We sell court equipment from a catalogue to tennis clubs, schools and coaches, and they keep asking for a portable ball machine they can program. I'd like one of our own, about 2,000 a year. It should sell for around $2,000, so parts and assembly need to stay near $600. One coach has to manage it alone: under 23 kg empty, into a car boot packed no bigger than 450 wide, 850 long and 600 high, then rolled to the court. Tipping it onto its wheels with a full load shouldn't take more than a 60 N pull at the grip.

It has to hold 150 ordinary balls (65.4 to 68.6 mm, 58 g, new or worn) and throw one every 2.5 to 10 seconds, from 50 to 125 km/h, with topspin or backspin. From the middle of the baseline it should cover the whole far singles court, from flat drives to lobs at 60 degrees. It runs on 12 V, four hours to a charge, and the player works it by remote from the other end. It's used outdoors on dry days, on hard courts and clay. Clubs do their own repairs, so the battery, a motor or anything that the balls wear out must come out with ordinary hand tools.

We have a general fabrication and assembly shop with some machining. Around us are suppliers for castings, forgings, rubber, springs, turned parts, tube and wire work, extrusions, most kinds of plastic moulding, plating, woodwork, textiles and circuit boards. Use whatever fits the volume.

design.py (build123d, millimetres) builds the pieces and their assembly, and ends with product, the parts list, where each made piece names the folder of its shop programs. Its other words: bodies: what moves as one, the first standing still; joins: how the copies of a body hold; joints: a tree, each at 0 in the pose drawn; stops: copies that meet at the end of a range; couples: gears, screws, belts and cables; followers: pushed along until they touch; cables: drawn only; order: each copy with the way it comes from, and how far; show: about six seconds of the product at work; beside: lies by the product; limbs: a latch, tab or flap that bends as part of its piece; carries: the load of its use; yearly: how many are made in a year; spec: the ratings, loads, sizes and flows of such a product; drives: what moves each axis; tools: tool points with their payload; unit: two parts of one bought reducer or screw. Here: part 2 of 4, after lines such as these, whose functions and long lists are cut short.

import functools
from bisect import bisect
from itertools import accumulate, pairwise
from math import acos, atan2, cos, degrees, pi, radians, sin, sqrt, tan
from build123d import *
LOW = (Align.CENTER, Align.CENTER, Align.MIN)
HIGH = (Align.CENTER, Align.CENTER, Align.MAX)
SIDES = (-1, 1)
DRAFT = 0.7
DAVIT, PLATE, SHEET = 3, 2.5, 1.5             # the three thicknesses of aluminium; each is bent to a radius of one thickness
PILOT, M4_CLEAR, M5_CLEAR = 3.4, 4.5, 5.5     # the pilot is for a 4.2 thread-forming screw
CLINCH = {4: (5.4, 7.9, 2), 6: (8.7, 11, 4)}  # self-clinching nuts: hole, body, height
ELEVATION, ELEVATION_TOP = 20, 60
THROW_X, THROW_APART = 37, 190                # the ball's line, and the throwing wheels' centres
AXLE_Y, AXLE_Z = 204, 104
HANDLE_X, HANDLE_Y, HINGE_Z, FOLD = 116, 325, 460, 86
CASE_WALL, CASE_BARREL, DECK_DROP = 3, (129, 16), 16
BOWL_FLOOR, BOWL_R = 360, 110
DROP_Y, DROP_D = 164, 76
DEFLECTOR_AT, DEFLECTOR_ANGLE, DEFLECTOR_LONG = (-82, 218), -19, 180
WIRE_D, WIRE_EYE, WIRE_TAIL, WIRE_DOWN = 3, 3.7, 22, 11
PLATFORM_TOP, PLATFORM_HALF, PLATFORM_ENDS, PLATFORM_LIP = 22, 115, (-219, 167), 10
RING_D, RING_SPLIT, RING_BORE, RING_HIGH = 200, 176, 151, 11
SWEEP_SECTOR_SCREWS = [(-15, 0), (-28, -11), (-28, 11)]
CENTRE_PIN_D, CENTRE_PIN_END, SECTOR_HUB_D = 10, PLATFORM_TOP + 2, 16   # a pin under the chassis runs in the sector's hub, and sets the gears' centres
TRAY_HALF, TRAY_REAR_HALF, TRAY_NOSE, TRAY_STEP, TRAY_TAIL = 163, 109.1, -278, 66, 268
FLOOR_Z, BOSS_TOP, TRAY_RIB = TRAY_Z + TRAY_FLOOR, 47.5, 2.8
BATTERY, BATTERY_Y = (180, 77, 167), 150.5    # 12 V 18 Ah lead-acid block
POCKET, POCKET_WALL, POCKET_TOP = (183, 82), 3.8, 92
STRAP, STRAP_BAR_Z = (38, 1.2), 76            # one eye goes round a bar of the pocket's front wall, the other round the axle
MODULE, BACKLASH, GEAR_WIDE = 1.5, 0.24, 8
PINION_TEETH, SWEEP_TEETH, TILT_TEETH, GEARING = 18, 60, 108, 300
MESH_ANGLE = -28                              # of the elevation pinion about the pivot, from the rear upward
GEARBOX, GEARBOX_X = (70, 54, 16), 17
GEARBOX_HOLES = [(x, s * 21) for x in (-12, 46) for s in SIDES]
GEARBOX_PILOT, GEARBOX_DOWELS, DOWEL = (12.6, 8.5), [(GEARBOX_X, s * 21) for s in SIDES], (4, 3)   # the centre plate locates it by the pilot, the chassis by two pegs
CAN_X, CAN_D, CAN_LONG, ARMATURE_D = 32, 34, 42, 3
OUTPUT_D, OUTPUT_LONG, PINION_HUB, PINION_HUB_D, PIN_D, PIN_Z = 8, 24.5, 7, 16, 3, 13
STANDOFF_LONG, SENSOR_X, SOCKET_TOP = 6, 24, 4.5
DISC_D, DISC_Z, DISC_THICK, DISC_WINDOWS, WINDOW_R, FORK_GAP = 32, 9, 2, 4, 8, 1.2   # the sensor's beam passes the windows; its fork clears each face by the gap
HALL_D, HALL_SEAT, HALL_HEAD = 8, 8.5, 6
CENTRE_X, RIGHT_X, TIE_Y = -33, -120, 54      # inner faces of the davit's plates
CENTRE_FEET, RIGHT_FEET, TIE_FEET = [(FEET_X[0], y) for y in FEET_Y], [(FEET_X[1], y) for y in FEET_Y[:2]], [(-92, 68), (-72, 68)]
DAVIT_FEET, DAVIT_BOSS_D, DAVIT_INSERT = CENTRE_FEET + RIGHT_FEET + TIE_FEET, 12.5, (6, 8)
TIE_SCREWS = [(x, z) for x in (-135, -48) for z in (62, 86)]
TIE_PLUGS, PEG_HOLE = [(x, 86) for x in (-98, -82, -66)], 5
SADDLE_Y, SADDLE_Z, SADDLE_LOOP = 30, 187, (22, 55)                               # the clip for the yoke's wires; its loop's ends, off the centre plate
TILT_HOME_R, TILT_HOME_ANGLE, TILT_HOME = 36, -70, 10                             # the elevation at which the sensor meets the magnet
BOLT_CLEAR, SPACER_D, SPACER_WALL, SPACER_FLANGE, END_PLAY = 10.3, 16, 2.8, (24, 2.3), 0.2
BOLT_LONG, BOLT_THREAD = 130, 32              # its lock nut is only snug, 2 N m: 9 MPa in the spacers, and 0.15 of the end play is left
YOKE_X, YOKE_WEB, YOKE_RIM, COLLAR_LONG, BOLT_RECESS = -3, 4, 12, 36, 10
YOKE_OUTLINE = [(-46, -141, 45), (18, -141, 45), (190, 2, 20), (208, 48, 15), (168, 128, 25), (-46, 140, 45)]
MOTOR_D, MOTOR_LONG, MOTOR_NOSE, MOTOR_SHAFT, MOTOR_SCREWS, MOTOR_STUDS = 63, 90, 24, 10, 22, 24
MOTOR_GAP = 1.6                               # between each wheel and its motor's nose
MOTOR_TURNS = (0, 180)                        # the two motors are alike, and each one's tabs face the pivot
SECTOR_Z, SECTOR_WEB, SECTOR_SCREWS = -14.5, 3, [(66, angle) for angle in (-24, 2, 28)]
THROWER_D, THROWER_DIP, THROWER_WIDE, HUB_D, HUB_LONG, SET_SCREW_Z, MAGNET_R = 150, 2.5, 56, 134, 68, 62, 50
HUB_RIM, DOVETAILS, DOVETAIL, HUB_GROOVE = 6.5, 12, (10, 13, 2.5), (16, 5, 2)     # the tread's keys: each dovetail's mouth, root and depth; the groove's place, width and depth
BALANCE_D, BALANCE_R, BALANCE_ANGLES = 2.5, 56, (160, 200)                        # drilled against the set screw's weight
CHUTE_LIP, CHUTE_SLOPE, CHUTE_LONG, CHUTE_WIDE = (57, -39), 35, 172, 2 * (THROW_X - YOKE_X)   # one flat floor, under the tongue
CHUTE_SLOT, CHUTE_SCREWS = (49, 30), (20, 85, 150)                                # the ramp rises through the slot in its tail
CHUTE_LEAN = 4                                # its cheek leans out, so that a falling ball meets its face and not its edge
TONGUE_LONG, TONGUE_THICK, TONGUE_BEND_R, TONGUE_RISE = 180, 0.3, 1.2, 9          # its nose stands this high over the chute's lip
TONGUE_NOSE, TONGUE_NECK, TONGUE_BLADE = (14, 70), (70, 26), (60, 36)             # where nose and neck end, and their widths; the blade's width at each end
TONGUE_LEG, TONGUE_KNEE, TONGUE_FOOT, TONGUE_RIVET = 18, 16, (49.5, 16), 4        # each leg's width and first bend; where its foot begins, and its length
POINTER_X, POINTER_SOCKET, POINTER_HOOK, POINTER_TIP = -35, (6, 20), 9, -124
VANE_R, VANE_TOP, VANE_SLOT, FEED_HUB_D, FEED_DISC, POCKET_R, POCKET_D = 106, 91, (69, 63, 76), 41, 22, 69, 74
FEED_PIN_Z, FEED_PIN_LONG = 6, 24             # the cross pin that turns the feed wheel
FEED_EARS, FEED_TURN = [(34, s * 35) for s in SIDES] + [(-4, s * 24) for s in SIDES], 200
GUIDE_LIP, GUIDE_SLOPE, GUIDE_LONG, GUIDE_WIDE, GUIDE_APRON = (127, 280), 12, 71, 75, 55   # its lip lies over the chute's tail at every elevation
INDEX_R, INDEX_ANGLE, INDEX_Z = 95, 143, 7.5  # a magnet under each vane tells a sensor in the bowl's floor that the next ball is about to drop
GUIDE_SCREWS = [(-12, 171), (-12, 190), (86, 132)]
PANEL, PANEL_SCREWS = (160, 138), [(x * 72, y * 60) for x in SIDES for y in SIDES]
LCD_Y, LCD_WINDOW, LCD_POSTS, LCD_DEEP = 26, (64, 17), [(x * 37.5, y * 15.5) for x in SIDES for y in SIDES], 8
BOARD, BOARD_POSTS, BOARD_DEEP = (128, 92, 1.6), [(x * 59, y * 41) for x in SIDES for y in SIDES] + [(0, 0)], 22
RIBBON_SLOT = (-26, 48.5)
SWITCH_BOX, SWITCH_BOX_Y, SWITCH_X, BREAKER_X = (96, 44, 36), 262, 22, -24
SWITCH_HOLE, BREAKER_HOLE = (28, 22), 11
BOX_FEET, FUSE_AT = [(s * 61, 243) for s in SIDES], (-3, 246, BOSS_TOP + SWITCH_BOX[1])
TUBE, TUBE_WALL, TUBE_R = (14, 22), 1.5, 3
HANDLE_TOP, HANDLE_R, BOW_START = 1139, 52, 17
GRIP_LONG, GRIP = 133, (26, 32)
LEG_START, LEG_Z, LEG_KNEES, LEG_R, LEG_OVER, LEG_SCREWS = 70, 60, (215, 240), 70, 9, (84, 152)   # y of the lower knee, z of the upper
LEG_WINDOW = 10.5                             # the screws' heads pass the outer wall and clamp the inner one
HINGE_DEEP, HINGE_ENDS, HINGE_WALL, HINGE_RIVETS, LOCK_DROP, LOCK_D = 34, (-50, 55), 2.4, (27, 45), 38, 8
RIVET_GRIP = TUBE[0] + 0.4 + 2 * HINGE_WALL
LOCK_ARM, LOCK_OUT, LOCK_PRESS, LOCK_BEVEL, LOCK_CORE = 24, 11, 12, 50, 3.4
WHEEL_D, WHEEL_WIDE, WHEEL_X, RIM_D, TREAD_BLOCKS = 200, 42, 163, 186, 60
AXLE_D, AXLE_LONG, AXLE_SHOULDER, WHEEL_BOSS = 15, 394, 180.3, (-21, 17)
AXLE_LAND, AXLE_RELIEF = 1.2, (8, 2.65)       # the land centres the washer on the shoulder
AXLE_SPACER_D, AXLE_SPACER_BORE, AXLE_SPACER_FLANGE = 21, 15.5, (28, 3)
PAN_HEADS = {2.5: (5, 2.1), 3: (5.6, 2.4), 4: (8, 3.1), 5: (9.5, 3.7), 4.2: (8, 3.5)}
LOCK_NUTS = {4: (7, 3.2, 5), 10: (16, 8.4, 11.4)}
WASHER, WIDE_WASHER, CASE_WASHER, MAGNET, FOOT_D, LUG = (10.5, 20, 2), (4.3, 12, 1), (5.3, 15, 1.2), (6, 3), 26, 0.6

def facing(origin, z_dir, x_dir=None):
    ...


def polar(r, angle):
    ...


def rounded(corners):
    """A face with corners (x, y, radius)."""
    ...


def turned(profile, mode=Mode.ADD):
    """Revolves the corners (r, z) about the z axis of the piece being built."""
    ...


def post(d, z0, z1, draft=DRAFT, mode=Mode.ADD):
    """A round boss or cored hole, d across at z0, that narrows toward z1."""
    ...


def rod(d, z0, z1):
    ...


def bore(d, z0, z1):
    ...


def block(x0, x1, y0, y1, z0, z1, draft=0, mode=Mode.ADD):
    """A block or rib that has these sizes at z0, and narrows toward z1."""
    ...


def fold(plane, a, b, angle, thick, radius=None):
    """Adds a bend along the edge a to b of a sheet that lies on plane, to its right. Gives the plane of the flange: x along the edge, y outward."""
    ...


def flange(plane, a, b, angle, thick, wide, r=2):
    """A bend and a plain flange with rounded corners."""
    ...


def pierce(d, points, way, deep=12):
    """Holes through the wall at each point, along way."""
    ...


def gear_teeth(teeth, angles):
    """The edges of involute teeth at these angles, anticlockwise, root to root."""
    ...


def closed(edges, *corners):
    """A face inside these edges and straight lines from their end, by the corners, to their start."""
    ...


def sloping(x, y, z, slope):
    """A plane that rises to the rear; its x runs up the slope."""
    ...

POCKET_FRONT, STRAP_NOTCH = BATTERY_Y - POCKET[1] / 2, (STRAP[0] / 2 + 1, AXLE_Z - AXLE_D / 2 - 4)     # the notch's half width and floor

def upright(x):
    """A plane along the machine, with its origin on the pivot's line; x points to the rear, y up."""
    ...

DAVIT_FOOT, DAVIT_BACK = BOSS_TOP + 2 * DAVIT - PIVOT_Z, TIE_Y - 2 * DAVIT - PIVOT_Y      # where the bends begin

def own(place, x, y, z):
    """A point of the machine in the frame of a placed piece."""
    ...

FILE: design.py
def make_right_plate():
    place, head, knee = upright(RIGHT_X - DAVIT).location, (20, 20), (DAVIT_BACK, -112)
    with BuildPart() as plate:
        with BuildSketch():
            Polygon((-20, DAVIT_FOOT), (DAVIT_BACK, DAVIT_FOOT), knee, head, (-20, 20), align=None)
            Circle(BOLT_CLEAR / 2, mode=Mode.SUBTRACT)
        extrude(amount=DAVIT)
        slope = (Vector(knee) - Vector(head)).normalized()
        flange(Plane.XY, (-20, DAVIT_FOOT + 4), (-20, 17), -90, DAVIT, 10)
        flange(Plane.XY, Vector(head) + slope * 3, Vector(knee) - slope * 4, -90, DAVIT, 10)
        flange(Plane.XY, (DAVIT_BACK, knee[1] - 3), (DAVIT_BACK, DAVIT_FOOT + 1), -90, DAVIT, 17)
        flange(Plane.XY, (84, DAVIT_FOOT), (-16, DAVIT_FOOT), 90, DAVIT, 17)
        pierce(M5_CLEAR, [own(place, x, y, BOSS_TOP) for x, y in RIGHT_FEET], (0, 1, 0))
        pierce(CLINCH[4][0], [own(place, x, TIE_Y, z) for x, z in TIE_SCREWS[:2]], (1, 0, 0))
    return plate.part


TIE_AT = facing((0, TIE_Y + DAVIT, 0), (0, -1, 0), (1, 0, 0))


def make_davit_tie():
    foot, (x0, x1) = BOSS_TOP + 2 * DAVIT, (RIGHT_X - 23, CENTRE_X - 3)
    with BuildPart() as tie:
        with BuildSketch():
            add(rounded([(x0, foot, 2), (x1, foot, 2), (x1, 98, 2), (x0, 98, 2)]))
            for d, holes in ((M4_CLEAR, TIE_SCREWS), (PEG_HOLE, TIE_PLUGS)):
                with Locations(*holes):
                    Circle(d / 2, mode=Mode.SUBTRACT)
        extrude(amount=DAVIT)
        flange(Plane.XY, (TIE_FEET[1][0] + 8, foot), (TIE_FEET[0][0] - 8, foot), -90, DAVIT, 17)
        pierce(M5_CLEAR, [own(TIE_AT, x, y, BOSS_TOP) for x, y in TIE_FEET], (0, 1, 0))
    return tie.part


BOLT_SEAT = YOKE_X - BOLT_RECESS + END_PLAY
SHORT_SPACER, LONG_SPACER = BOLT_SEAT - CENTRE_X, CENTRE_X - DAVIT - 3 * WASHER[2] - RIGHT_X


def make_short_spacer():
    """The yoke's bearing; its flange lies on the centre plate."""
    with BuildPart() as spacer:
        rod(SPACER_FLANGE[0], 0, SPACER_FLANGE[1])
        rod(SPACER_D, 0, SHORT_SPACER)
        chamfer(spacer.edges().sort_by(Axis.Z)[-1], 0.5)
        bore(BOLT_CLEAR, 0, SHORT_SPACER)
    return spacer.part


def make_long_spacer():
    with BuildPart() as spacer:
        rod(SPACER_D, 0, LONG_SPACER)
        bore(SPACER_D - 2 * SPACER_WALL, 0, LONG_SPACER)
    return spacer.part


def make_pinion():
    """Steel. Its hub points to the gearbox, -z."""
    with BuildPart() as pinion:
        extrude(closed(gear_teeth(PINION_TEETH, [(k + 0.5) * 360 / PINION_TEETH for k in range(PINION_TEETH)])), GEAR_WIDE, (0, 0, 1))
        rod(PINION_HUB_D, 0, -PINION_HUB)
        chamfer(pinion.edges().sort_by(Axis.Z)[0], 0.5)
        bore(OUTPUT_D, -PINION_HUB, GEAR_WIDE)
        pierce(PIN_D, [(0, 0, -PINION_HUB / 2)], (0, 1, 0), 20)
    return pinion.part


def sector(teeth, angles, corners, holes):
    """A toothed rim on a thinner web."""
    with BuildPart() as gear:
        outline = closed(gear_teeth(teeth, angles), *corners)
        extrude(outline, GEAR_WIDE, (0, 0, 1))
        with Locations((0, 0, SECTOR_WEB)):
            post(MODULE * (teeth - 2.5) - 7, 0, GEAR_WIDE, -2, Mode.SUBTRACT)
        with Locations(*holes):
            bore(M4_CLEAR, 0, GEAR_WIDE)
    return gear.part


def make_sweep_sector():
    with BuildPart() as gear:
        add(sector(SWEEP_TEETH, [180 + k * 360 / SWEEP_TEETH for k in range(-5, 6)], [(2, -10), (9, -5), (9, 5), (2, 10)], SWEEP_SECTOR_SCREWS))
        post(SECTOR_HUB_D, SECTOR_WEB, GEAR_WIDE, 1)
        bore(CENTRE_PIN_D + 0.1, 0, GEAR_WIDE)
    return gear.part


def make_elevation_sector():
    """It lies face down on the yoke, so its angles run the other way."""
    angles = [-(MESH_ANGLE + ELEVATION) + k * 360 / TILT_TEETH for k in range(-14, 9)]
    return sector(TILT_TEETH, angles, [polar(56, angles[-1] + 1 + k * (angles[0] - angles[-1] - 2) / 4) for k in range(5)],
                  [polar(r, -angle) for r, angle in SECTOR_SCREWS])


def make_timing_disc():
    """Its windows are open to the rim. It is pressed on until the shaft's end meets the bore's floor."""
    with BuildPart() as disc:
        with BuildSketch():
            Circle(DISC_D / 2)
            with PolarLocations(0, DISC_WINDOWS, 180 / DISC_WINDOWS):
                Polygon(*[polar(r, s * 90 / DISC_WINDOWS) for r, s in ((WINDOW_R, -1), (DISC_D, -1), (DISC_D, 1), (WINDOW_R, 1))], align=None, mode=Mode.SUBTRACT)
        extrude(amount=DISC_THICK, taper=1)
        post(8, 0, -5, 1)
        post(10, DISC_THICK, DISC_THICK + 2.5, 3)
        post(6, DISC_THICK + 2.5, DISC_THICK + 1.2, 3, Mode.SUBTRACT)
        bore(ARMATURE_D - 0.04, -5, DISC_THICK)
    return disc.part


def make_sensor_holder():
    """A slit cap for the motor's end, with a socket for the sensor and a lug whose window guides the motor's leads."""
    with BuildPart() as holder:
        with BuildSketch():
            Circle(CAN_D / 2 + 2.2)
            with Locations((SENSOR_X - 4, 0)):
                RectangleRounded(18, 14, 1.5)
            with Locations((0, SENSOR_X - 4)):
                RectangleRounded(13, 12, 1.5)
            with Locations((0, SENSOR_X - 2.5)):
                Rectangle(7, 4, mode=Mode.SUBTRACT)
        extrude(amount=2, taper=1)
        post(CAN_D + 4.4, 0, -16)
        post(CAN_D - 0.08, 0, -16, -DRAFT, Mode.SUBTRACT)
        post(14, 0, 2, 1, Mode.SUBTRACT)
        with PolarLocations(0, 4, 45):
            block(CAN_D / 2 - 1, CAN_D / 2 + 4, -1.2, 1.2, -16, -3, 1, Mode.SUBTRACT)
        block(SENSOR_X - 4.9, SENSOR_X + 4.9, -6.9, 6.9, 2, SOCKET_TOP, 1)
        block(SENSOR_X - 3.1, SENSOR_X + 3.1, -5.1, 5.1, 0, DISC_Z, -0.5, Mode.SUBTRACT)
    return holder.part


MOTORS = [(0, THROW_APART / 2), (0, -THROW_APART / 2)]
FACE_SCREWS = [polar(MOTOR_SCREWS, 60 + 120 * k) for k in range(3)]
SPEED_SENSORS = [(polar(MAGNET_R, 17)[0], s * (THROW_APART / 2 - polar(MAGNET_R, 17)[1])) for s in (1, -1)]
HOME_SENSOR = polar(TILT_HOME_R, TILT_HOME_ANGLE + TILT_HOME)
HOME_SEAT, YOKE_BOSS = -11.5, CENTRE_X + SPACER_FLANGE[1] + END_PLAY - YOKE_X


def on_chute(along, above=0):
    """A point of the yoke's plane, so far up the chute's floor from its lip, and so far over it."""
    return tuple(Vector(CHUTE_LIP) + Vector(along, above).rotate(Axis.Z, CHUTE_SLOPE))[:2]


def chute_screws():
    """They lie on the tab under the floor."""
    return [on_chute(along, -11) for along in CHUTE_SCREWS]


def yoke_recesses():
    """In its flat face: for the pointer's barbs, and for the home sensor's head and lead."""
    x, y = POINTER_SOCKET[0] / 2 + 0.5, POINTER_SOCKET[1] / 2 + 1.5
    with BuildPart() as recesses:
        block(POINTER_X - x, POINTER_X + x, -y, y, 0, POINTER_HOOK - YOKE_RIM, 1)
        with Locations(HOME_SENSOR):
            post(HALL_D + 4, 0, HOME_SEAT, 1)
        block(HOME_SENSOR[0] - 13, HOME_SENSOR[0], HOME_SENSOR[1] - 2.6, HOME_SENSOR[1] + 2.6, 0, HOME_SEAT, 1)
    return recesses.part


def make_yoke():
    screw_bosses = [(at, SECTOR_Z) for at in (polar(*screw) for screw in SECTOR_SCREWS)] + [(at, -YOKE_RIM) for at in chute_screws()]
    with BuildPart() as yoke:
        outline = rounded(YOKE_OUTLINE)
        extrude(outline, YOKE_RIM, (0, 0, -1), taper=1)
        extrude(Pos(0, 0, -YOKE_WEB) * offset(outline, -3.2, mode=Mode.PRIVATE), YOKE_RIM, (0, 0, -1), taper=-1, mode=Mode.SUBTRACT)
        for (x, y), turn in zip(MOTORS, MOTOR_TURNS):
            with Locations((x, y)):
                post(MOTOR_D + 7.6, -YOKE_WEB, -COLLAR_LONG)
            with BuildSketch(Plane.XZ.offset(-y)):    # a gusset behind each collar
                Polygon((MOTOR_D / 2, -YOKE_WEB), (MOTOR_D / 2, 8 - COLLAR_LONG), (MOTOR_D / 2 + 4, 8 - COLLAR_LONG), (MOTOR_D / 2 + 30, -YOKE_WEB), align=None)
            gusset = extrude(amount=2, both=True, mode=Mode.PRIVATE)
            with BuildPart(mode=Mode.PRIVATE) as rib:
                block(0, MOTOR_D + 10, y - 1.4, y + 1.4, -YOKE_WEB, -COLLAR_LONG, DRAFT)
            add(rib.part & gusset)
            with Locations((x, y)):
                post(MOTOR_D + 0.2, -YOKE_WEB, -COLLAR_LONG, -0.5, Mode.SUBTRACT)
                post(MOTOR_NOSE + 0.1, 0, -YOKE_WEB, -1, Mode.SUBTRACT)
                with Locations(*[Rot(0, 0, turn) * Pos(at) for at in FACE_SCREWS]):
                    bore(M4_CLEAR, -YOKE_WEB, 0)
        # The pivot: the bolt's head lies in a recess, clear of the ball.
        post(35, -YOKE_WEB, -BOLT_RECESS - 3.5, 1)
        post(SPACER_D + 7.6, -BOLT_RECESS, YOKE_BOSS)
        post(28, 0, -BOLT_RECESS, 1, Mode.SUBTRACT)
        post(SPACER_D + 0.2, -BOLT_RECESS, YOKE_BOSS, -0.5, Mode.SUBTRACT)
        for at, end in screw_bosses:
            with Locations(at):
                post(9, -YOKE_WEB, end, 1)
                bore(PILOT, end, 0)
        x, y = POINTER_SOCKET[0] / 2, POINTER_SOCKET[1] / 2
        block(POINTER_X - x - 2.5, POINTER_X + x + 2.5, -y - 2.5, y + 2.5, -YOKE_WEB, -YOKE_RIM, 1)
        block(POINTER_X - x, POINTER_X + x, -y, y, POINTER_HOOK - YOKE_RIM, -YOKE_RIM, -0.5, Mode.SUBTRACT)
        with Locations(HOME_SENSOR):
            post(HALL_D + 9.5, -YOKE_WEB, HOME_SEAT - 3, 1)
            post(HALL_D + 6, HOME_SEAT, HOME_SEAT - HALL_SEAT, 1)
            bore(HALL_D, HOME_SEAT - HALL_SEAT, 0)
        add(yoke_recesses(), mode=Mode.SUBTRACT)
        with Locations(*SPEED_SENSORS):
            post(HALL_D + 6, 0, HALL_SEAT - YOKE_WEB, 1)
            bore(HALL_D, -YOKE_WEB, HALL_SEAT)
    return yoke.part


def make_motor_bracket():
    """Its underside lies on the motors' rear ends; it is the yoke's second bearing."""
    def outline(inset):
        with BuildSketch() as bone:
            Rectangle(38 - 2 * inset, THROW_APART)
            with Locations(*MOTORS):
                Circle(MOTOR_D / 2 + 2.8 - inset)
            fillet(bone.vertices().filter_by_position(Axis.Y, -THROW_APART / 2 + 5, THROW_APART / 2 - 5), 6 + inset)
        return bone.sketch

    with BuildPart() as bracket:
        extrude(outline(0), 12, taper=1)
        extrude(Pos(0, 0, 3) * outline(2.8), 10, taper=-1, mode=Mode.SUBTRACT)
        with Locations(*MOTORS):
            post(MOTOR_D + 5.6, 0, -3, 1)
            post(MOTOR_D + 0.2, 0, -3, -1, Mode.SUBTRACT)
            post(26, 0, 3, 1, Mode.SUBTRACT)
            with Locations(*[(s * MOTOR_STUDS, 0) for s in SIDES]):
                bore(M4_CLEAR, 0, 3)
        post(SPACER_D + 6.4, 3, 12, 1)
        post(SPACER_D + 0.2, 0, 12, -0.5, Mode.SUBTRACT)
    return bracket.part


CHUTE_BEND = Plane((*on_chute(0, SHEET), -SHEET), x_dir=(*polar(1, CHUTE_SLOPE), 0), z_dir=(0, 0, 1)).location
CHUTE_TILT = CHUTE_BEND * Rot(CHUTE_LEAN, 0, 0) * CHUTE_BEND.inverse()
CHUTE_FLOOR = facing((*CHUTE_LIP, CHUTE_WIDE / 2), (*polar(1, CHUTE_SLOPE + 90), 0), (*polar(1, CHUTE_SLOPE), 0))     # on the ball's line; x runs up the floor from its lip
TONGUE_DROOP = degrees(atan2(TONGUE_RISE, TONGUE_LONG))
TONGUE_ON = Pos(0, 0, TONGUE_RISE) * Rot(0, TONGUE_DROOP, 0)
TONGUE_RIVETS = [(TONGUE_FOOT[0] + TONGUE_FOOT[1] / 2, s * (TONGUE_NOSE[1] - TONGUE_LEG) / 2) for s in SIDES]
TONGUE_HOLE, TONGUE_GRIP = TONGUE_RIVET + 0.2, TONGUE_THICK + SHEET


def make_chute():
    """A cheek and a floor, which ends in a tab on the yoke. The cheek's inner face is z = 0."""
    wide = CHUTE_WIDE - 3 * SHEET
    with BuildPart() as chute:
        with BuildSketch():
            add(rounded([(*on_chute(0, SHEET), 0), (*on_chute(CHUTE_LONG, SHEET), 0), (168, 128, 25), (80, 132, 8), (80, 66, 30), (46, 26, 8)]))
        extrude(amount=SHEET)
        floor = flange(Plane.XY, on_chute(CHUTE_LONG, SHEET), on_chute(0, SHEET), CHUTE_LEAN - 90, SHEET, wide, 0)
        flange(floor, (CHUTE_LONG - CHUTE_SCREWS[-1] - 8, wide), (CHUTE_LONG - CHUTE_SCREWS[0] + 12, wide), 90, SHEET, 14)
        with BuildSketch(floor):
            with Locations((0, CHUTE_WIDE / 2 - SHEET)):
                RectangleRounded(2 * CHUTE_SLOT[0], CHUTE_SLOT[1], 4)
            with Locations(*[(CHUTE_LONG - x, CHUTE_WIDE / 2 - SHEET + y) for x, y in TONGUE_RIVETS]):
                Circle(TONGUE_HOLE / 2)
        extrude(amount=SHEET, mode=Mode.SUBTRACT)
        pierce(M4_CLEAR, [own(CHUTE_TILT, x, y, -CHUTE_WIDE) for x, y in chute_screws()], Plane(CHUTE_TILT.inverse()).z_dir)
    return chute.part


def make_chute_tongue():
    """The ball's track, of spring strip; x runs from its nose to its tail. As the yoke tilts, the ramp holds the tail up and the neck bends, so that
    the blade always falls to the top wheel. Two legs press the ball lightly on that wheel, which rolls it into the nip."""
    (nose, wide), (neck, narrow), (heel, sole) = TONGUE_NOSE, TONGUE_NECK, TONGUE_FOOT
    drop = -own(TONGUE_ON, heel, 0, 0).Z
    knee = round(degrees(atan2(drop, heel - TONGUE_KNEE)))
    half = [(0, wide / 2, 3), (TONGUE_KNEE, wide / 2, 0), (TONGUE_KNEE, wide / 2 - TONGUE_LEG, 0), (nose, wide / 2 - TONGUE_LEG, 1.8), (nose, narrow / 2, 1.8),
            (neck, narrow / 2, 4), (neck, TONGUE_BLADE[0] / 2, 6), (TONGUE_LONG, TONGUE_BLADE[1] / 2, 3)]
    with BuildPart() as tongue:
        with BuildSketch():
            add(rounded([(x, -y, r) for x, y, r in half] + half[::-1]))
        extrude(amount=TONGUE_THICK)
        for _, y in TONGUE_RIVETS:
            leg = fold(Plane.XY, (TONGUE_KNEE, y + TONGUE_LEG / 2), (TONGUE_KNEE, y - TONGUE_LEG / 2), -knee, TONGUE_THICK, TONGUE_BEND_R)
            slope = radians(knee + TONGUE_DROOP)
            long = ((TONGUE_ON * leg.location).position.Z - (TONGUE_BEND_R + TONGUE_THICK) * (1 - cos(slope))) / sin(slope)
            with BuildSketch(leg):
                Rectangle(TONGUE_LEG, long, align=Align.MIN)
            extrude(amount=TONGUE_THICK)
            with BuildSketch(fold(leg, (0, long), (TONGUE_LEG, long), degrees(slope), TONGUE_THICK, TONGUE_BEND_R)):
                add(rounded([(0, 0, 0), (TONGUE_LEG, 0, 0), (TONGUE_LEG, sole, 2), (0, sole, 2)]))
            extrude(amount=TONGUE_THICK)
        pierce(TONGUE_HOLE, [own(TONGUE_ON, x, y, 0) for x, y in TONGUE_RIVETS], Plane(TONGUE_ON.inverse()).z_dir)
    return tongue.part


def pointer_windows():
    """The steel that forms the barbs passes through the pointer's foot."""
    half, y = POINTER_SOCKET[0] / 2, POINTER_SOCKET[1] / 2 - 0.1
    with BuildPart() as windows:
        for s in SIDES:
            block(POINTER_X - half, POINTER_X + half, s * (y - 0.1), s * (y + 1.6), POINTER_HOOK + 0.15, -3, -0.5)
    return windows.part


def make_pointer():
    """It snaps into the yoke with two hooks; the stud at its tip shows in the exit slot, beside the scale."""
    x, half, y, high = POINTER_X, POINTER_SOCKET[0] / 2 - 0.1, POINTER_SOCKET[1] / 2 - 0.1, POINTER_HOOK + 0.15
    with BuildPart() as pointer:
        extrude(rounded([(x + 7, -15, 4), (x + 7, 15, 4), (x - 14, 15, 8), (POINTER_TIP, 3, 2), (POINTER_TIP, -3, 2), (x - 14, -15, 8)]), 2.5, (0, 0, -1), taper=1)
        block(POINTER_TIP + 3, x - 16, -1, 1, 0, 6, 1)
        with Locations((POINTER_TIP + 3, 0)):
            post(4, 0, YOKE_RIM + 2, 1)
        for s in SIDES:
            with BuildPart(mode=Mode.PRIVATE) as hook:
                block(x - half, x + half, s * (y - 1.8), s * (y + 1), 0, high + 2.5, 0.5)
                with BuildSketch(Plane.YZ.offset(x)):
                    Polygon(*[(s * u, v) for u, v in ((y - 2, 0), (y, 0), (y, high), (y + 0.8, high), (y - 0.6, high + 2.5), (y - 2, high + 2.5))][::s], align=None)
                extrude(amount=half, both=True, mode=Mode.INTERSECT)
            add(hook.part)
        add(pointer_windows(), mode=Mode.SUBTRACT)
    return pointer.part


def hub_rim(turned_groove=True):
    """The rim's outside, which keys the tread: dovetails hold it against the spin and the ball, and a groove against sliding off."""
    (mouth, root, deep), r = DOVETAIL, HUB_D / 2
    flare = (root - mouth) / 2 / deep
    with BuildPart(mode=Mode.PRIVATE) as dovetail:
        half = [(r - deep, root / 2, 1), (r + 1, mouth / 2 - flare, 0)]
        extrude(rounded([(x, -y, corner) for x, y, corner in half] + half[::-1]), THROWER_WIDE, (0, 0, 1), taper=-DRAFT)
    with BuildPart() as rim:
        post(HUB_D, 0, THROWER_WIDE)
        with PolarLocations(0, DOVETAILS):
            add(dovetail.part, mode=Mode.SUBTRACT)
        if turned_groove:
            (z, wide, _), floor = HUB_GROOVE, r - HUB_GROOVE[2]
            turned([(floor, z), (r, z), (r, z + wide), (floor, z + wide)], Mode.SUBTRACT)
    return rim.part


def make_throwing_hub(machined=True):
    """Die-cast; z = 0 is the face toward the motor."""
    with BuildPart() as hub:
        add(hub_rim(machined))
        post(HUB_D - 2 * HUB_RIM, 3.5, THROWER_WIDE, -1, Mode.SUBTRACT)
        post(23.5, 3.5, HUB_LONG, 0.7)
        with PolarLocations(MAGNET_R, 2):
            post(12, 3.5, 6, 8)
        fillet(hub.edges().filter_by_position(Axis.Z, 3.4, 3.6), 1)
        with PolarLocations(MAGNET_R, 2):
            post(MAGNET[0] + 0.7, 0, MAGNET[1], 5.5, Mode.SUBTRACT)
        for end in (0, HUB_LONG):
            post(MOTOR_SHAFT - 0.5, end, HUB_LONG / 2, 1.7, Mode.SUBTRACT)
        if machined:
            bore(MOTOR_SHAFT, 0, HUB_LONG)
            pierce(6, [(-9, 0, SET_SCREW_Z)], (1, 0, 0), 18)
            pierce(BALANCE_D, [polar(BALANCE_R, angle) for angle in BALANCE_ANGLES], (0, 0, 1))
    return hub.part


def make_tread():
    """Urethane, concave with a flat middle, bonded to the hub's primed rim and keyed in it."""
    r, low = THROWER_D / 2, THROWER_D / 2 - THROWER_DIP
    with BuildPart() as tread:
        with BuildSketch(Plane.XZ):
            with BuildLine():
                Polyline((r, THROWER_WIDE - 1.5), (r - 1, THROWER_WIDE), (HUB_D / 2 - HUB_RIM, THROWER_WIDE), (HUB_D / 2 - HUB_RIM, 0), (r - 1, 0), (r, 1.5))
                middle = Line((low, THROWER_WIDE / 2 - 7), (low, THROWER_WIDE / 2 + 7))
                TangentArc(middle @ 0, (r, 1.5), tangent=(0, -1))
                TangentArc(middle @ 1, (r, THROWER_WIDE - 1.5), tangent=(0, 1))
            make_face()
        revolve(axis=Axis.Z)
        add(hub_rim(), mode=Mode.SUBTRACT)
    return tread.part

def make_feed_wheel():
    """z = 0 is the bowl's floor. The vanes are slotted to pass the deflector."""
    web = FEED_DISC - 3
    with BuildPart() as wheel:
        with BuildSketch(Plane.XY.offset(web)):
            Circle(VANE_R)
            with PolarLocations(POCKET_R + 30, 4):
                SlotCenterToCenter(60, POCKET_D, mode=Mode.SUBTRACT)
        extrude(amount=3)
        with PolarLocations(0, 4, 45):
            block(FEED_HUB_D / 2 - 3, VANE_R - 0.5, -2.1, 2.1, FEED_DISC, VANE_TOP, 0.5)
        post(FEED_HUB_D + 1, FEED_DISC, VANE_TOP, 0.5)
        post(FEED_HUB_D - 8, FEED_DISC, VANE_TOP, -0.5, Mode.SUBTRACT)
        post(15, web, 2, 1)
        block(-FEED_PIN_LONG / 2 - 3.5, FEED_PIN_LONG / 2 + 3.5, -4.8, 4.8, web, 2, 1)
        post(OUTPUT_D + 0.2, web, 0, -0.5, Mode.SUBTRACT)
        block(-FEED_PIN_LONG / 2 - 0.3, FEED_PIN_LONG / 2 + 0.3, -PIN_D / 2, PIN_D / 2, web - 1, 0, -0.5, Mode.SUBTRACT)
        bore(M4_CLEAR, web, FEED_DISC)
        with PolarLocations(INDEX_R, 4, 45):
            post(MAGNET[0] + 4.6, web, INDEX_Z, 1)
            post(MAGNET[0] - 1, INDEX_Z, web, 1, Mode.SUBTRACT)
            bore(MAGNET[0] + 0.1, INDEX_Z, INDEX_Z + MAGNET[1])
        turned([(VANE_SLOT[0], VANE_SLOT[1] + 0.8), (VANE_R + 2, VANE_SLOT[1]), (VANE_R + 2, VANE_SLOT[2]), (VANE_SLOT[0], VANE_SLOT[2] - 0.8)], Mode.SUBTRACT)
    return wheel.part


GUIDE_AT = sloping(THROW_X, *GUIDE_LIP, GUIDE_SLOPE).offset(-SHEET).location


def make_ball_guide():
    """A sloping floor, x up the slope, with a rear flap and two cheeks that hang it under the drop hole. An apron under its lip keeps the ball off the battery."""
    half, top = GUIDE_WIDE / 2 - SHEET, BOWL_FLOOR - CASE_WALL - 2 * SHEET
    with BuildPart() as guide:
        with BuildSketch():
            Rectangle(GUIDE_LONG, 2 * half, align=(Align.MIN, Align.CENTER))
        extrude(amount=SHEET)
        flange(Plane.XY, (GUIDE_LONG, half - 2), (GUIDE_LONG, 2 - half), 85 - GUIDE_SLOPE, SHEET, 52)
        flange(Plane.XY, (0, 2 - half), (0, half - 2), GUIDE_SLOPE - 90, SHEET, GUIDE_APRON)
        lip, chin, back = GUIDE_LIP[0] - 17, GUIDE_LIP[1] + 10, DROP_Y + DROP_D / 2 - 3
        for s, above, tab in ((1, [(lip, chin), (lip, top - 34), (162, top), (back, top)], (164, back - 2)), (-1, [(lip, chin), (lip, top), (back, top)], (lip + 8, 146))):
            a, b = [(2, s * half), (GUIDE_LONG - 2, s * half)][::s]
            cheek = fold(Plane.XY, a, b, 90, SHEET)
            flat = lambda y, z: tuple(cheek.to_local_coords(own(GUIDE_AT, THROW_X, y, z)))[:2]
            root = [(0, 0), (GUIDE_LONG - 4, 0)][::s]
            extrude(cheek * rounded([(*p, 0) for p in (root[1], root[0], *(flat(*p) for p in above))][::-s]), SHEET, cheek.z_dir)
            flange(cheek, *[flat(y, top) for y in tab][::s], -90, SHEET, 17)
        pierce(CLINCH[4][0], [own(GUIDE_AT, x, y, top + SHEET) for x, y in GUIDE_SCREWS], (sin(radians(GUIDE_SLOPE)), 0, cos(radians(GUIDE_SLOPE))))
    return guide.part


def make_deflector():
    """Spring wire. Its eye goes round a screw, and its tail into a hole of the deck."""
    z = WIRE_D / 2
    with BuildPart() as wire:
        with BuildLine() as path:
            Line((DEFLECTOR_LONG, -WIRE_EYE, z), (0, -WIRE_EYE, z))
            ThreePointArc((0, -WIRE_EYE, z), (-WIRE_EYE, 0, z), (0, WIRE_EYE, z))
            FilletPolyline((0, WIRE_EYE, z), (WIRE_TAIL, WIRE_EYE, z), (WIRE_TAIL, WIRE_EYE, z - WIRE_DOWN), radius=WIRE_EYE)
        with BuildSketch(Plane((DEFLECTOR_LONG, -WIRE_EYE, z), z_dir=(-1, 0, 0))):
            Circle(WIRE_D / 2)
        sweep(path=path.line)
    return wire.part


def make_panel():
    with BuildPart() as panel:
        with BuildSketch():
            RectangleRounded(*PANEL, 8)
            with Locations((0, LCD_Y)):
                RectangleRounded(*LCD_WINDOW, 1.5, mode=Mode.SUBTRACT)
            with Locations(RIBBON_SLOT):
                SlotOverall(16, 4, mode=Mode.SUBTRACT)
            for d, holes in ((M4_CLEAR, PANEL_SCREWS), (4.2, BOARD_POSTS + [(x, y + LCD_Y) for x, y in LCD_POSTS])):
                with Locations(*holes):
                    Circle(d / 2, mode=Mode.SUBTRACT)
        extrude(amount=SHEET)
    return panel.part


def make_control_board():
    with BuildPart() as board:
        with BuildSketch():
            RectangleRounded(*BOARD[:2], 3)
            with Locations(*BOARD_POSTS):
                Circle(1.6, mode=Mode.SUBTRACT)
        extrude(amount=BOARD[2])
    return board.part


SWITCH_BOX_AT = facing((0, SWITCH_BOX_Y - SHEET, BOSS_TOP + SWITCH_BOX[1] / 2), (0, 1, 0), (-1, 0, 0))


def make_switch_box():
    x, y, deep = SWITCH_BOX[0] / 2 - 2 * SHEET, SWITCH_BOX[1] / 2 - 2 * SHEET, SWITCH_BOX[2] - 2 * SHEET
    with BuildPart() as box:
        with BuildSketch():
            Rectangle(2 * x, 2 * y)
            with Locations((-SWITCH_X, 0)):
                Rectangle(*SWITCH_HOLE, mode=Mode.SUBTRACT)
            with Locations((-BREAKER_X, 0)):
                Circle(BREAKER_HOLE / 2, mode=Mode.SUBTRACT)
        extrude(amount=SHEET)
        flange(Plane.XY, (2 - x, y), (x - 2, y), -90, SHEET, deep)
        for s in SIDES:
            side = flange(Plane.XY, (s * x, s * y), (s * x, -s * y), -90, SHEET, deep, 0)
            low = 2 * y if s > 0 else 0
            flange(side, *[(low, deep - 2), (low, 4)][::s], 90, SHEET, 17)
        pierce(M4_CLEAR, [own(SWITCH_BOX_AT, x, y, BOSS_TOP) for x, y in BOX_FEET], (0, 1, 0))
        pierce(PEG_HOLE, [own(SWITCH_BOX_AT, *FUSE_AT)], (0, 1, 0), 6)
    return box.part


def make_axle():
    """Along z; M10 at both ends."""
    neck, land = AXLE_RELIEF[0] / 2, AXLE_SHOULDER + AXLE_LAND
    thread = land + AXLE_RELIEF[1]
    half = [(AXLE_D / 2, AXLE_SHOULDER - 0.5), (AXLE_D / 2 - 0.5, AXLE_SHOULDER), (5, AXLE_SHOULDER), (5, land), (neck, land), (neck, thread), (5, thread),
            (5, AXLE_LONG / 2 - 1), (4, AXLE_LONG / 2), (0, AXLE_LONG / 2)]
    with BuildPart() as axle:
        turned(half + [(r, -z) for r, z in reversed(half)])
    return axle.part


SPACER_START = TRAY_REAR_HALF - 0.6
AXLE_SPACER = WHEEL_X + WHEEL_BOSS[0] - 0.3 - SPACER_START


def make_axle_spacer():
    """z = 0 is the flange's face, toward the wheel."""
    with BuildPart() as spacer:
        rod(AXLE_SPACER_FLANGE[0], 0, AXLE_SPACER_FLANGE[1])
        rod(AXLE_SPACER_D, 0, AXLE_SPACER)
        chamfer(spacer.edges().sort_by(Axis.Z)[-1], 0.5)
        bore(AXLE_SPACER_BORE, 0, AXLE_SPACER)
    return spacer.part


def wheel_room():
    """The hollow back of a transport wheel."""
    back, face = 2 - WHEEL_WIDE / 2, WHEEL_WIDE / 2 - 2
    with BuildPart() as room:
        post(RIM_D - 6, back, face - 3, 1)
        post(RIM_D - 30, face - 3, WHEEL_BOSS[1] - 5, 60, Mode.SUBTRACT)
        extrude(Pos(0, 0, -9) * wheel_pockets(3), WHEEL_WIDE, taper=-3, mode=Mode.SUBTRACT)
        post(AXLE_D + 7, WHEEL_BOSS[0], face, -0.5, Mode.SUBTRACT)
    return room.part


def wheel_pockets(grow=0):
    with BuildSketch() as pockets:
        for k in range(3):
            SlotArc(CenterArc((0, 0), 44, 120 * k - 25, 50, mode=Mode.PRIVATE), 30 + 2 * grow)
    return pockets.sketch


def make_wheel_hub():
    """z points outward."""
    back, face = 2 - WHEEL_WIDE / 2, WHEEL_WIDE / 2 - 2
    with BuildPart() as hub:
        post(RIM_D, back, face, 1)
        post(RIM_D - 32, face, WHEEL_BOSS[1] - 2, 60, Mode.SUBTRACT)
        extrude(Pos(0, 0, -6) * wheel_pockets(), WHEEL_WIDE, taper=-3, mode=Mode.SUBTRACT)
        add(wheel_room(), mode=Mode.SUBTRACT)
        post(AXLE_D + 7, WHEEL_BOSS[0], WHEEL_BOSS[1] - 3, -0.5)
        post(25, WHEEL_BOSS[1] - 2, WHEEL_BOSS[1], 20)
        for end in WHEEL_BOSS:
            post(AXLE_D + 0.25, 0, end, -0.5, Mode.SUBTRACT)
    return hub.part


def make_tyre():
    r, w, inner = WHEEL_D / 2, WHEEL_WIDE / 2, RIM_D / 2
    seat = inner - (WHEEL_WIDE - 4) * tan(radians(1))
    with BuildPart() as tyre:
        with BuildSketch(Plane.XZ):
            add(rounded([(inner, 2 - w, 0), (inner + 1, -w, 0), (r - 1.5, -w, 3.5), (r - 0.8, -3, 0), (r, -2.5, 0), (r, 2.5, 0), (r - 0.8, 3, 0),
                         (r - 1.5, w, 3.5), (seat + 1, w, 0), (seat, w - 2, 0)]))
        revolve(axis=Axis.Z)
        for s in SIDES:
            with PolarLocations(0, TREAD_BLOCKS, s * 90 / TREAD_BLOCKS):
                block(r - 3.5, r + 1, -1.3, 1.3, s * 5, s * w, mode=Mode.SUBTRACT)
    return tyre.part


def tube_section(plane):
    """The handle's flat-sided tube; the plane's x is across the machine."""
    with BuildSketch() as section:
        RectangleRounded(*TUBE, TUBE_R)
        RectangleRounded(*[size - 2 * TUBE_WALL for size in TUBE], TUBE_R - TUBE_WALL, mode=Mode.SUBTRACT)
    return plane * section.sketch


def make_handle_bow():
    """Its origin is midway between the hinges."""
    top = HANDLE_TOP - HINGE_Z
    with BuildPart() as bow:
        with BuildLine(Plane.XZ) as path:
            FilletPolyline((-HANDLE_X, BOW_START), (-HANDLE_X, top), (HANDLE_X, top), (HANDLE_X, BOW_START), radius=HANDLE_R)
        sweep(tube_section(Plane((-HANDLE_X, 0, BOW_START))), path.line)
        pierce(4.1, [(s * HANDLE_X, 0, z) for s in SIDES for z in HINGE_RIVETS], (1, 0, 0), 20)
    return bow.part


LEG_PATH = [(LEG_START, LEG_Z), (LEG_KNEES[0], LEG_Z), (HANDLE_Y, LEG_KNEES[1]), (HANDLE_Y, HINGE_Z + LEG_OVER)]
LEG_DRILLS = [*[((y, LEG_Z), M5_CLEAR) for y in LEG_SCREWS], ((HANDLE_Y, HINGE_Z), 5.2), ((HANDLE_Y, HINGE_Z - LOCK_DROP), LOCK_D + 0.5)]


def handle_leg(side):
    with BuildPart() as leg:
        with BuildLine(Plane.YZ) as path:
            FilletPolyline(*LEG_PATH, radius=LEG_R)
        sweep(tube_section(Plane((0, *LEG_PATH[0]), x_dir=(1, 0, 0), z_dir=(0, 1, 0))), path.line)
        for at, d in LEG_DRILLS:
            pierce(d, [(0, *at)], (1, 0, 0), 20)
        pierce(LEG_WINDOW, [(side * TUBE[0] / 2, y, LEG_Z) for y in LEG_SCREWS], (1, 0, 0))
    return leg.part


def make_right_leg():
    return handle_leg(-1)


def make_left_leg():
    return handle_leg(1)


def make_grip():
    with BuildPart() as grip:
        with BuildSketch():
            SlotOverall(GRIP[1], GRIP[0], rotation=90)
            RectangleRounded(*[0.97 * size for size in TUBE], TUBE_R, mode=Mode.SUBTRACT)
        extrude(amount=GRIP_LONG / 2, both=True)
    return grip.part


def hinge_rooms():
    """The bow's seat and the hollows between the ribs. Below the pivot the leg swings out through the open front; x points to the rear."""
    x, (low, high), tube = HINGE_DEEP / 2, HINGE_ENDS, TUBE[1] / 2 + 0.1
    inner, ribs = x - HINGE_WALL, [BOW_START + 1, (BOW_START + high) / 2, high - HINGE_WALL]
    stop = TUBE[1] / 2 / sin(radians(FOLD)) - inner / tan(radians(FOLD)) + 0.05       # the front wall meets the leg when the handle is folded
    with BuildPart() as rooms:
        for room in ([(-x - 2, low - 2), (tube, low - 2), (tube, low + 3), (inner, low + 3), (inner, ribs[0]), (-inner, ribs[0]), (-inner, stop), (-x - 2, stop)],
                     [(-tube, 0), (tube, 0), (tube, high + 2), (-tube, high + 2)],
                     *[[(-inner, a + 2), (inner, a + 2), (inner, b - 1), (-inner, b - 1)] for a, b in pairwise(ribs)]):
            extrude(rounded([(*corner, 0) for corner in room]), RIVET_GRIP / 2 - HINGE_WALL, taper=0.5)
    return rooms.part


def hinge_half(hand):
    """A shell, open at z = 0."""
    x, (low, high) = HINGE_DEEP / 2, HINGE_ENDS
    with BuildPart() as half:
        extrude(rounded([(-x, low, 4), (x, low, 4), (x, high, 6), (-x, high, 6)]), RIVET_GRIP / 2, taper=1)
        fillet(half.edges().group_by(Axis.Z)[-1], 1.5)
        add(hinge_rooms(), mode=Mode.SUBTRACT)
        for y, d in ((0, 5.1), (-LOCK_DROP, LOCK_D + 0.2), *((y, 4.1) for y in HINGE_RIVETS)):
            with Locations((0, y)):
                bore(d, 0, RIVET_GRIP / 2)
        if hand < 0:
            mirror(about=Plane.YZ, mode=Mode.REPLACE)
    return half.part


def make_left_hinge_half():
    return hinge_half(1)


def make_right_hinge_half():
    return hinge_half(-1)


def lock_button(hand):
    """A U spring with a button, +x, which is bevelled on the side where the rising hinge meets it.
    The origin is on the button's axis, in the middle of the leg."""
    wall, t, low = TUBE[0] / 2 - TUBE_WALL, 1.6, -LOCK_ARM - 6
    with BuildPart() as spring:
        with BuildSketch(Plane.XZ):
            add(rounded([(wall, 6, 0), (wall, low, 4.5), (0.4 - wall, low, 4.5), (-0.3 - wall, -8, 0), (t - 0.3 - wall, -8, 0),
                         (t + 0.4 - wall, low + t, 3), (wall - t, low + t, 3), (wall - t, 6, 0)]))
        extrude(amount=7.5, both=True, taper=0.5)
        with Locations(facing((0, 0, 0), (1, 0, 0))):
            post(LOCK_D, wall - 1, LOCK_OUT, 5)
            fillet(spring.edges().sort_by(Axis.X)[-1], 1)
            post(LOCK_CORE, wall - t, TUBE[0] / 2 - 0.4, 3, Mode.SUBTRACT)
        bevel = Plane((TUBE[0] / 2 - 0.2, hand * LOCK_D / 2, 0), x_dir=(0, 0, 1), z_dir=(sin(radians(LOCK_BEVEL)), hand * cos(radians(LOCK_BEVEL)), 0))
        add(bevel.location * Pos(0, -hand * 5) * Box(LOCK_D, 10, 5, align=LOW, mode=Mode.PRIVATE), mode=Mode.SUBTRACT)
    return spring.part


def make_right_lock_button():
    return lock_button(1)


def make_left_lock_button():
    return lock_button(-1)


# ---- Bought parts

def make_screw(d, long):
    """Pan head with a cross recess; a thread-forming screw has a point."""
    across, high = PAN_HEADS[d]
    tip, point = (0.1 * d, 0.8 * d) if d == 4.2 else (0.38 * d, 0.12 * d)
    with BuildPart() as screw:
        turned([(0, -long), (tip, -long), (d / 2, point - long), (d / 2, 0), (across / 2, 0), (across / 2, high / 2), (0.43 * across, 0.8 * high),
                (0.3 * across, high), (0, high)])
        with Locations((0, 0, high)):
            for size in ((0.5 * across, 0.12 * across), (0.12 * across, 0.5 * across)):
                Box(*size, 0.6 * high, align=HIGH, mode=Mode.SUBTRACT)
    return screw.part


def prism(across, high):
    """A hexagon head or nut with its corners broken."""
    with BuildSketch() as flats:
        RegularPolygon(across / 2, 6, major_radius=False)
    extrude(flats.sketch, high)
    edge = 0.062 * across
    turned([(0, 0), (across / 2, 0), (0.58 * across, edge), (0.58 * across, high - edge), (across / 2, high), (0, high)], Mode.INTERSECT)


def make_pivot_bolt():
    with BuildPart() as bolt:
        prism(LOCK_NUTS[10][0], 6.4)
        turned([(0, 0), (5, 0), (5, 0.6 - BOLT_LONG), (4.4, -BOLT_LONG), (0, -BOLT_LONG)])
    return bolt.part


def make_lock_nut(d):
    across, steel, high = LOCK_NUTS[d]
    with BuildPart() as nut:
        prism(across, steel)
        turned([(0, steel), (0.47 * across, steel), (0.4 * across, high), (0, high)])
        bore(d, 0, high)
    return nut.part


def make_thin_nut(d, across, high):
    with BuildPart() as nut:
        prism(across, high)
        bore(d, 0, high)
    return nut.part


def make_ring(inside, outside, high):
    """A washer or a plain standoff."""
    with BuildPart() as ring:
        rod(outside, 0, high)
        bore(inside, 0, high)
    return ring.part


def make_set_screw(long):
    with BuildPart() as screw:
        turned([(0, 0), (3, 0), (3, 0.6 - long), (2.4, -long), (0, -long)])
        with BuildSketch():
            RegularPolygon(1.5, 6, major_radius=False)
        extrude(amount=-3.1, mode=Mode.SUBTRACT)
    return screw.part


def make_clinch_nut(d):
    shank, body, high = CLINCH[d]
    with BuildPart() as nut:
        turned([(d / 2, -0.9), (shank / 2, -0.9), (shank / 2, 0), (body / 2, 0), (body / 2, high), (d / 2, high)])
    return nut.part


def make_insert(d, sleeve, long):
    """Knurled brass, pressed in from behind the wall; z = 0 is the flange's face."""
    with BuildPart() as insert:
        turned([(d / 2, long), (sleeve / 2, long), (sleeve / 2, 0), (d / 2 + 3, 0), (d / 2 + 3, -4), (d / 2, -4)])
    return insert.part


def make_heat_insert():
    """M5; z = 0 is its top."""
    with BuildPart() as insert:
        rod(DAVIT_INSERT[0], 0, -DAVIT_INSERT[1])
        bore(5, 0, -DAVIT_INSERT[1])
    return insert.part


def make_rivet(d, grip=RIVET_GRIP):
    with BuildPart() as rivet:
        head = [(d / 2, 0), (0.875 * d, 0), (0.72 * d, 0.28 * d), (0.4 * d, 0.52 * d), (0, 0.6 * d)]
        turned([*head[::-1], *[(r, -grip - z) for r, z in head]])
    return rivet.part


def make_magnet():
    with BuildPart() as magnet:
        rod(MAGNET[0], 0, MAGNET[1])
        chamfer(magnet.edges().filter_by(GeomType.CIRCLE), 0.15)
    return magnet.part


def make_foot():
    with BuildPart() as foot:
        post(FOOT_D, 0, PLATE - PLATFORM_TOP, 6)
        fillet(foot.edges().sort_by(Axis.Z)[0], 2)
        rod(6, 0, 8)
    return foot.part


def make_turntable_ring(inside, outside, screws):
    with BuildPart() as ring:
        rod(outside, 0, RING_HIGH - 2)
        bore(inside, 0, RING_HIGH)
        chamfer(ring.edges().filter_by(GeomType.CIRCLE), 0.5)
        with PolarLocations(screws, 4, 45):
            bore(5, 0, RING_HIGH)
    return ring.part


def tabs(places):
    """Push-on terminals, 6.3 x 0.8, that stand along z of each place."""
    with Locations(*places):
        Box(6.3, 0.8, 8, align=(Align.CENTER, Align.CENTER, Align.MIN))


CAN_END = -GEARBOX[2] - CAN_LONG
AIMING_TABS = [facing((CAN_X + s * 4.5, CAN_D / 2 - 2, -GEARBOX[2] - 15), (0, 1, 0), (0, 0, 1)) for s in SIDES]


def make_aiming_gearmotor():
    """The gearbox's face is z = 0, and the motor stands on its back."""
    with BuildPart() as motor:
        with BuildSketch():
            with Locations((GEARBOX_X, 0)):
                RectangleRounded(*GEARBOX[:2], 5)
            with Locations(*GEARBOX_HOLES):
                Circle(M4_CLEAR / 2, mode=Mode.SUBTRACT)
        extrude(amount=-GEARBOX[2])
        rod(GEARBOX_PILOT[0], 0, GEARBOX_PILOT[1])
        chamfer(motor.edges().sort_by(Axis.Z)[-1], 0.4)
        with Locations(*GEARBOX_DOWELS):
            bore(DOWEL[0], -DOWEL[1] - 1, 0)
        with Locations((CAN_X, 0)):
            rod(CAN_D, -GEARBOX[2], CAN_END)
            rod(12, CAN_END, CAN_END - 3)
            bore(ARMATURE_D + 0.06, CAN_END - 3, -2)
        tabs(AIMING_TABS)
        with Locations((0, 0), (CAN_X, 0)):
            bore(CAN_X + 0.4, -11, -5)
        bore(OUTPUT_D + 0.03, -14, GEARBOX_PILOT[1])
    return motor.part


def make_aiming_shaft():
    with BuildPart() as shaft:
        rod(OUTPUT_D - 0.03, -13.9, OUTPUT_LONG)
        chamfer(shaft.edges().sort_by(Axis.Z)[-1], 0.5)
        rod(CAN_X - 0.2, -10.9, -5.1)
        pierce(PIN_D, [(0, 0, PIN_Z)], (0, 1, 0))
    return shaft.part


def make_aiming_armature():
    with BuildPart() as armature:
        rod(ARMATURE_D, CAN_END - DISC_Z - DISC_THICK, -2.1)
        rod(CAN_X - 0.2, -10.9, -5.1)
    return armature.part


def make_hose_clamp():
    """Round the sensor holder's skirt, in the holder's frame."""
    skirt = CAN_D + 4.4 - 2 * 5 * tan(radians(DRAFT))
    with BuildPart() as clamp:
        post(skirt + 1.4, -5, -14)
        worm = Plane((0, -skirt / 2 - 4, -9.5), z_dir=(1, 0, 0))
        with Locations(worm):
            rod(8.5, -7, 7)
        with BuildSketch(worm.offset(7)):
            RegularPolygon(3.5, 6, major_radius=False)
        extrude(amount=4)
        post(skirt, -5, -14, mode=Mode.SUBTRACT)
        with PolarLocations(skirt / 2, 20, -60, 150):     # the slots that the worm runs in
            block(-2, 2, -0.6, 0.6, -12, -7, mode=Mode.SUBTRACT)
    return clamp.part


def make_position_sensor():
    """It snaps through the holder's socket; its lower arm passes a window of the disc. Three pockets in its top take the leads' crimps."""
    under, over = DISC_Z - FORK_GAP, DISC_Z + DISC_THICK + FORK_GAP
    with BuildPart() as sensor:
        block(SENSOR_X - 3, SENSOR_X + 3, -5, 5, 0, SOCKET_TOP)
        block(SENSOR_X - 2.5, SENSOR_X + 2.5, -5.6, 5.6, 0, -2, 25)
        block(SENSOR_X - 3, SENSOR_X + 3, -6.5, 6.5, SOCKET_TOP, over + 6)
        for z0, z1 in ((SOCKET_TOP + 0.3, under), (over, over + 3)):
            block(WINDOW_R + 2, SENSOR_X, -2.5, 2.5, z0, z1)
        with GridLocations(1, 4, 1, 3):
            block(SENSOR_X - 1.8, SENSOR_X + 1.8, -1.4, 1.4, over + 3, over + 6, mode=Mode.SUBTRACT)
    return sensor.part


def make_hall_sensor(seat):
    """The barbed barrel points to +z; the lead leaves the head toward +x."""
    with BuildPart() as sensor:
        rod(HALL_D - 0.1, 0, seat)
        post(HALL_D + 0.7, seat, seat + 1.5, 25)
        rod(HALL_D + 3, 0, -HALL_HEAD)
        with Locations(facing((0, 0, -HALL_HEAD / 2), (1, 0, 0))):
            rod(4, 0, 8)
    return sensor.part


def peg(wall):
    """A fir-tree peg through a sheet under z = 0."""
    rod(PEG_HOLE - 0.1, 0, -wall)
    post(PEG_HOLE + 0.8, -wall, -wall - 3, 20)


def make_wire_saddle():
    with BuildPart() as saddle:
        with BuildSketch(Plane.XZ):
            with Locations((0, sum(SADDLE_LOOP) / 2)):
                RectangleRounded(9.5, SADDLE_LOOP[1] - SADDLE_LOOP[0] + 4, 3)
                RectangleRounded(5.5, SADDLE_LOOP[1] - SADDLE_LOOP[0], 1, mode=Mode.SUBTRACT)
        extrude(amount=2.5, both=True)
        rod(11, 0, 2)
        rod(5, 2, SADDLE_LOOP[0] - 1.5)
        peg(DAVIT)
    return saddle.part


FUSE_ENDS = [facing((s * 15, 0, 5), (s, 0, 0)) for s in SIDES]


def make_fuse_holder():
    """A blade fuse stands in it, under a cap."""
    with BuildPart() as holder:
        block(-15, 15, -6.5, 6.5, 0, 12)
        block(-12, 12, -5, 5, 12, 26, 3)
        with Locations(*FUSE_ENDS):
            rod(5, 0, 5)
        peg(SHEET)
    return holder.part


def make_sensor_plug():
    """A latched three-pin pair with a fir-tree peg, -z."""
    with BuildPart() as plug:
        block(-5, 5, -12, 1, 0, 7)
        block(-4.2, 4.2, 1, 12, 0.6, 6)
        block(-2, 2, -4, 7, 6, 8.5)
        peg(DAVIT)
    return plug.part


BELL_LONG, ROTOR_D, WHEEL_Z = 30, 40, THROW_X - THROWER_WIDE / 2 - YOKE_X     # the wheel's inner face, from the yoke's
MOTOR_TABS = [facing((s * 5, -MOTOR_D / 2 + 2, BELL_LONG / 2 - MOTOR_LONG), (0, -1, 0), (0, 0, 1)) for s in SIDES]


def make_throwing_motor():
    """The magnet barrel and the front shield, whose face is z = 0."""
    with BuildPart() as motor:
        rod(MOTOR_D, BELL_LONG - MOTOR_LONG, 0)
        chamfer(motor.edges().sort_by(Axis.Z)[-1], 1)
        rod(MOTOR_NOSE, 0, YOKE_WEB + WHEEL_Z - MOTOR_GAP)
        bore(MOTOR_SHAFT + 0.04, BELL_LONG - MOTOR_LONG, WHEEL_Z + YOKE_WEB)
        bore(ROTOR_D + 1, BELL_LONG - MOTOR_LONG, -12)
        with Locations(*FACE_SCREWS):
            bore(4, -10, 0)
    return motor.part


def make_end_bell():
    with BuildPart() as bell:
        rod(MOTOR_D, -MOTOR_LONG, BELL_LONG - MOTOR_LONG)
        chamfer(bell.edges().sort_by(Axis.Z)[0], 1)
        rod(MOTOR_NOSE, -MOTOR_LONG, -MOTOR_LONG - 4)
        with Locations(*[(s * MOTOR_STUDS, 0) for s in SIDES]):
            rod(4, -MOTOR_LONG, -MOTOR_LONG - 10)
        tabs(MOTOR_TABS)
        bore(MOTOR_SHAFT + 0.04, -MOTOR_LONG, BELL_LONG - MOTOR_LONG)
    return bell.part


def make_throwing_shaft():
    """The set screw stands in a short flat, whose ends place the wheel and keep it on."""
    end, screw = YOKE_WEB + WHEEL_Z + HUB_LONG, YOKE_WEB + WHEEL_Z + SET_SCREW_Z
    with BuildPart() as shaft:
        rod(MOTOR_SHAFT - 0.02, 0.1 - MOTOR_LONG, end)
        chamfer(shaft.edges().sort_by(Axis.Z)[-1], 0.5)
        rod(ROTOR_D, BELL_LONG - MOTOR_LONG + 0.1, -12.1)
        block(-MOTOR_SHAFT, 1 - MOTOR_SHAFT / 2, -MOTOR_SHAFT, MOTOR_SHAFT, screw - 3.2, screw + 3.2, mode=Mode.SUBTRACT)
    return shaft.part


FEED_CAN, FEED_SHAFT = (38, 28, 55), CASE_WALL + FEED_DISC - 3        # the can's place, diameter and end; the shaft's length
FEED_TABS = [facing((FEED_CAN[0], s * 9, -FEED_CAN[2]), (0, 0, -1), (1, 0, 0)) for s in SIDES]


def make_feed_gearmotor():
    with BuildPart() as motor:
        with BuildSketch():
            Circle(19)
            with Locations((24, 0)):
                Circle(30)
        extrude(amount=-15)
        with BuildSketch():
            for x, y in FEED_EARS:
                with Locations(Pos(x, y) * Rot(0, 0, degrees(atan2(-y, 16 - x))) * Pos(7, 0)):
                    SlotCenterToCenter(14, 10)
            with Locations(*FEED_EARS):
                Circle(2, mode=Mode.SUBTRACT)
        extrude(amount=-7)
        with BuildSketch(Plane.XY.offset(-15)):   # the raised cover over the first stages
            with Locations((20, 8)):
                SlotCenterToCenter(20, 20, rotation=-30)
        extrude(amount=-2, taper=20)
        with Locations((FEED_CAN[0], 0)):
            rod(FEED_CAN[1], -15, -FEED_CAN[2])
        tabs(FEED_TABS)
        rod(11.6, 0, CASE_WALL)
        bore(OUTPUT_D + 0.06, -12, CASE_WALL)
    return motor.part


def make_feed_shaft():
    with BuildPart() as shaft:
        rod(OUTPUT_D, -11.9, FEED_SHAFT)
        pierce(PIN_D, [(0, 0, CASE_WALL + FEED_PIN_Z)], (1, 0, 0))
        bore(4, FEED_SHAFT - 10, FEED_SHAFT)
    return shaft.part


POLES, POLE_Z = [(s * 78, 25) for s in SIDES], BATTERY[2] - 10         # plus, minus


def make_battery():
    with BuildPart() as battery:
        Box(*BATTERY, align=LOW)
        fillet(battery.edges().filter_by(Axis.Z), 3)
        with BuildSketch(Plane.XY.offset(POLE_Z - 10)):   # the lid's seam
            Rectangle(*BATTERY[:2])
            RectangleRounded(BATTERY[0] - 1.2, BATTERY[1] - 1.2, 2.4, mode=Mode.SUBTRACT)
        extrude(amount=1, mode=Mode.SUBTRACT)
        with BuildSketch(Plane.XY.offset(BATTERY[2])):    # the seam of the cover over the valves
            with Locations((0, -12)):
                RectangleRounded(150, 34, 3)
                RectangleRounded(148, 32, 2, mode=Mode.SUBTRACT)
        extrude(amount=-0.8, mode=Mode.SUBTRACT)
        for x, y in POLES:
            block(x - 14, x + 14, y - 14, y + 14, POLE_Z - 3, BATTERY[2], mode=Mode.SUBTRACT)
        with Locations(*POLES):
            rod(12, POLE_Z - 3, POLE_Z)
            bore(5, POLE_Z - 11, POLE_Z)
    return battery.part


def make_ring_terminal():
    with BuildPart() as terminal:
        rod(10, 0, 1)
        block(-2.5, 2.5, 0, 9, 0, 1)
        with Locations(facing((0, 0, 2.5), (0, 1, 0))):
            rod(6, 8, 18)
        bore(5.3, 0, 1)
    return terminal.part


def make_ground_lug():
    """A ring for an M4 screw; the wire leaves toward +y."""
    with BuildPart() as lug:
        rod(8, 0, LUG)
        block(-1.5, 1.5, 0, 7, 0, LUG)
        with Locations(facing((0, 0, 1.7), (0, 1, 0))):
            rod(3.2, 6, 12)
        bore(4.2, 0, LUG)
    return lug.part


def make_strap():
    """From its eye round the pocket's bar, over the battery, to its eye round the axle."""
    t, top, lean = STRAP[1], FLOOR_Z + BATTERY[2], (STRAP_BAR_Z - FLOOR_Z) * tan(radians(DRAFT))
    front, rear = BATTERY_Y - BATTERY[1] / 2, BATTERY_Y + BATTERY[1] / 2
    bar, high, eye = POCKET_WALL - 2 * lean, POCKET_TOP - STRAP_BAR_Z, AXLE_Y - AXLE_D / 2
    with BuildPart() as strap:
        with BuildSketch(Plane.YZ):
            add(rounded([(POCKET_FRONT - lean, POCKET_TOP - 2, 0), (POCKET_FRONT - lean + t, POCKET_TOP - 2, 0), (front, top, 0), (rear, top, 0), (eye - t, AXLE_Z, 0),
                         (eye, AXLE_Z, 0), (rear + t, top + t, t), (front - t, top + t, t)]))
            with Locations((POCKET_FRONT - POCKET_WALL / 2, POCKET_TOP - high / 2)):
                RectangleRounded(bar + 2 * t, high + 2 * t, t)
                Rectangle(bar, high, mode=Mode.SUBTRACT)
            with Locations((AXLE_Y, AXLE_Z)):
                Circle(AXLE_D / 2 + t)
                Circle(AXLE_D / 2, mode=Mode.SUBTRACT)
        extrude(amount=STRAP[0] / 2, both=True)
    return strap.part
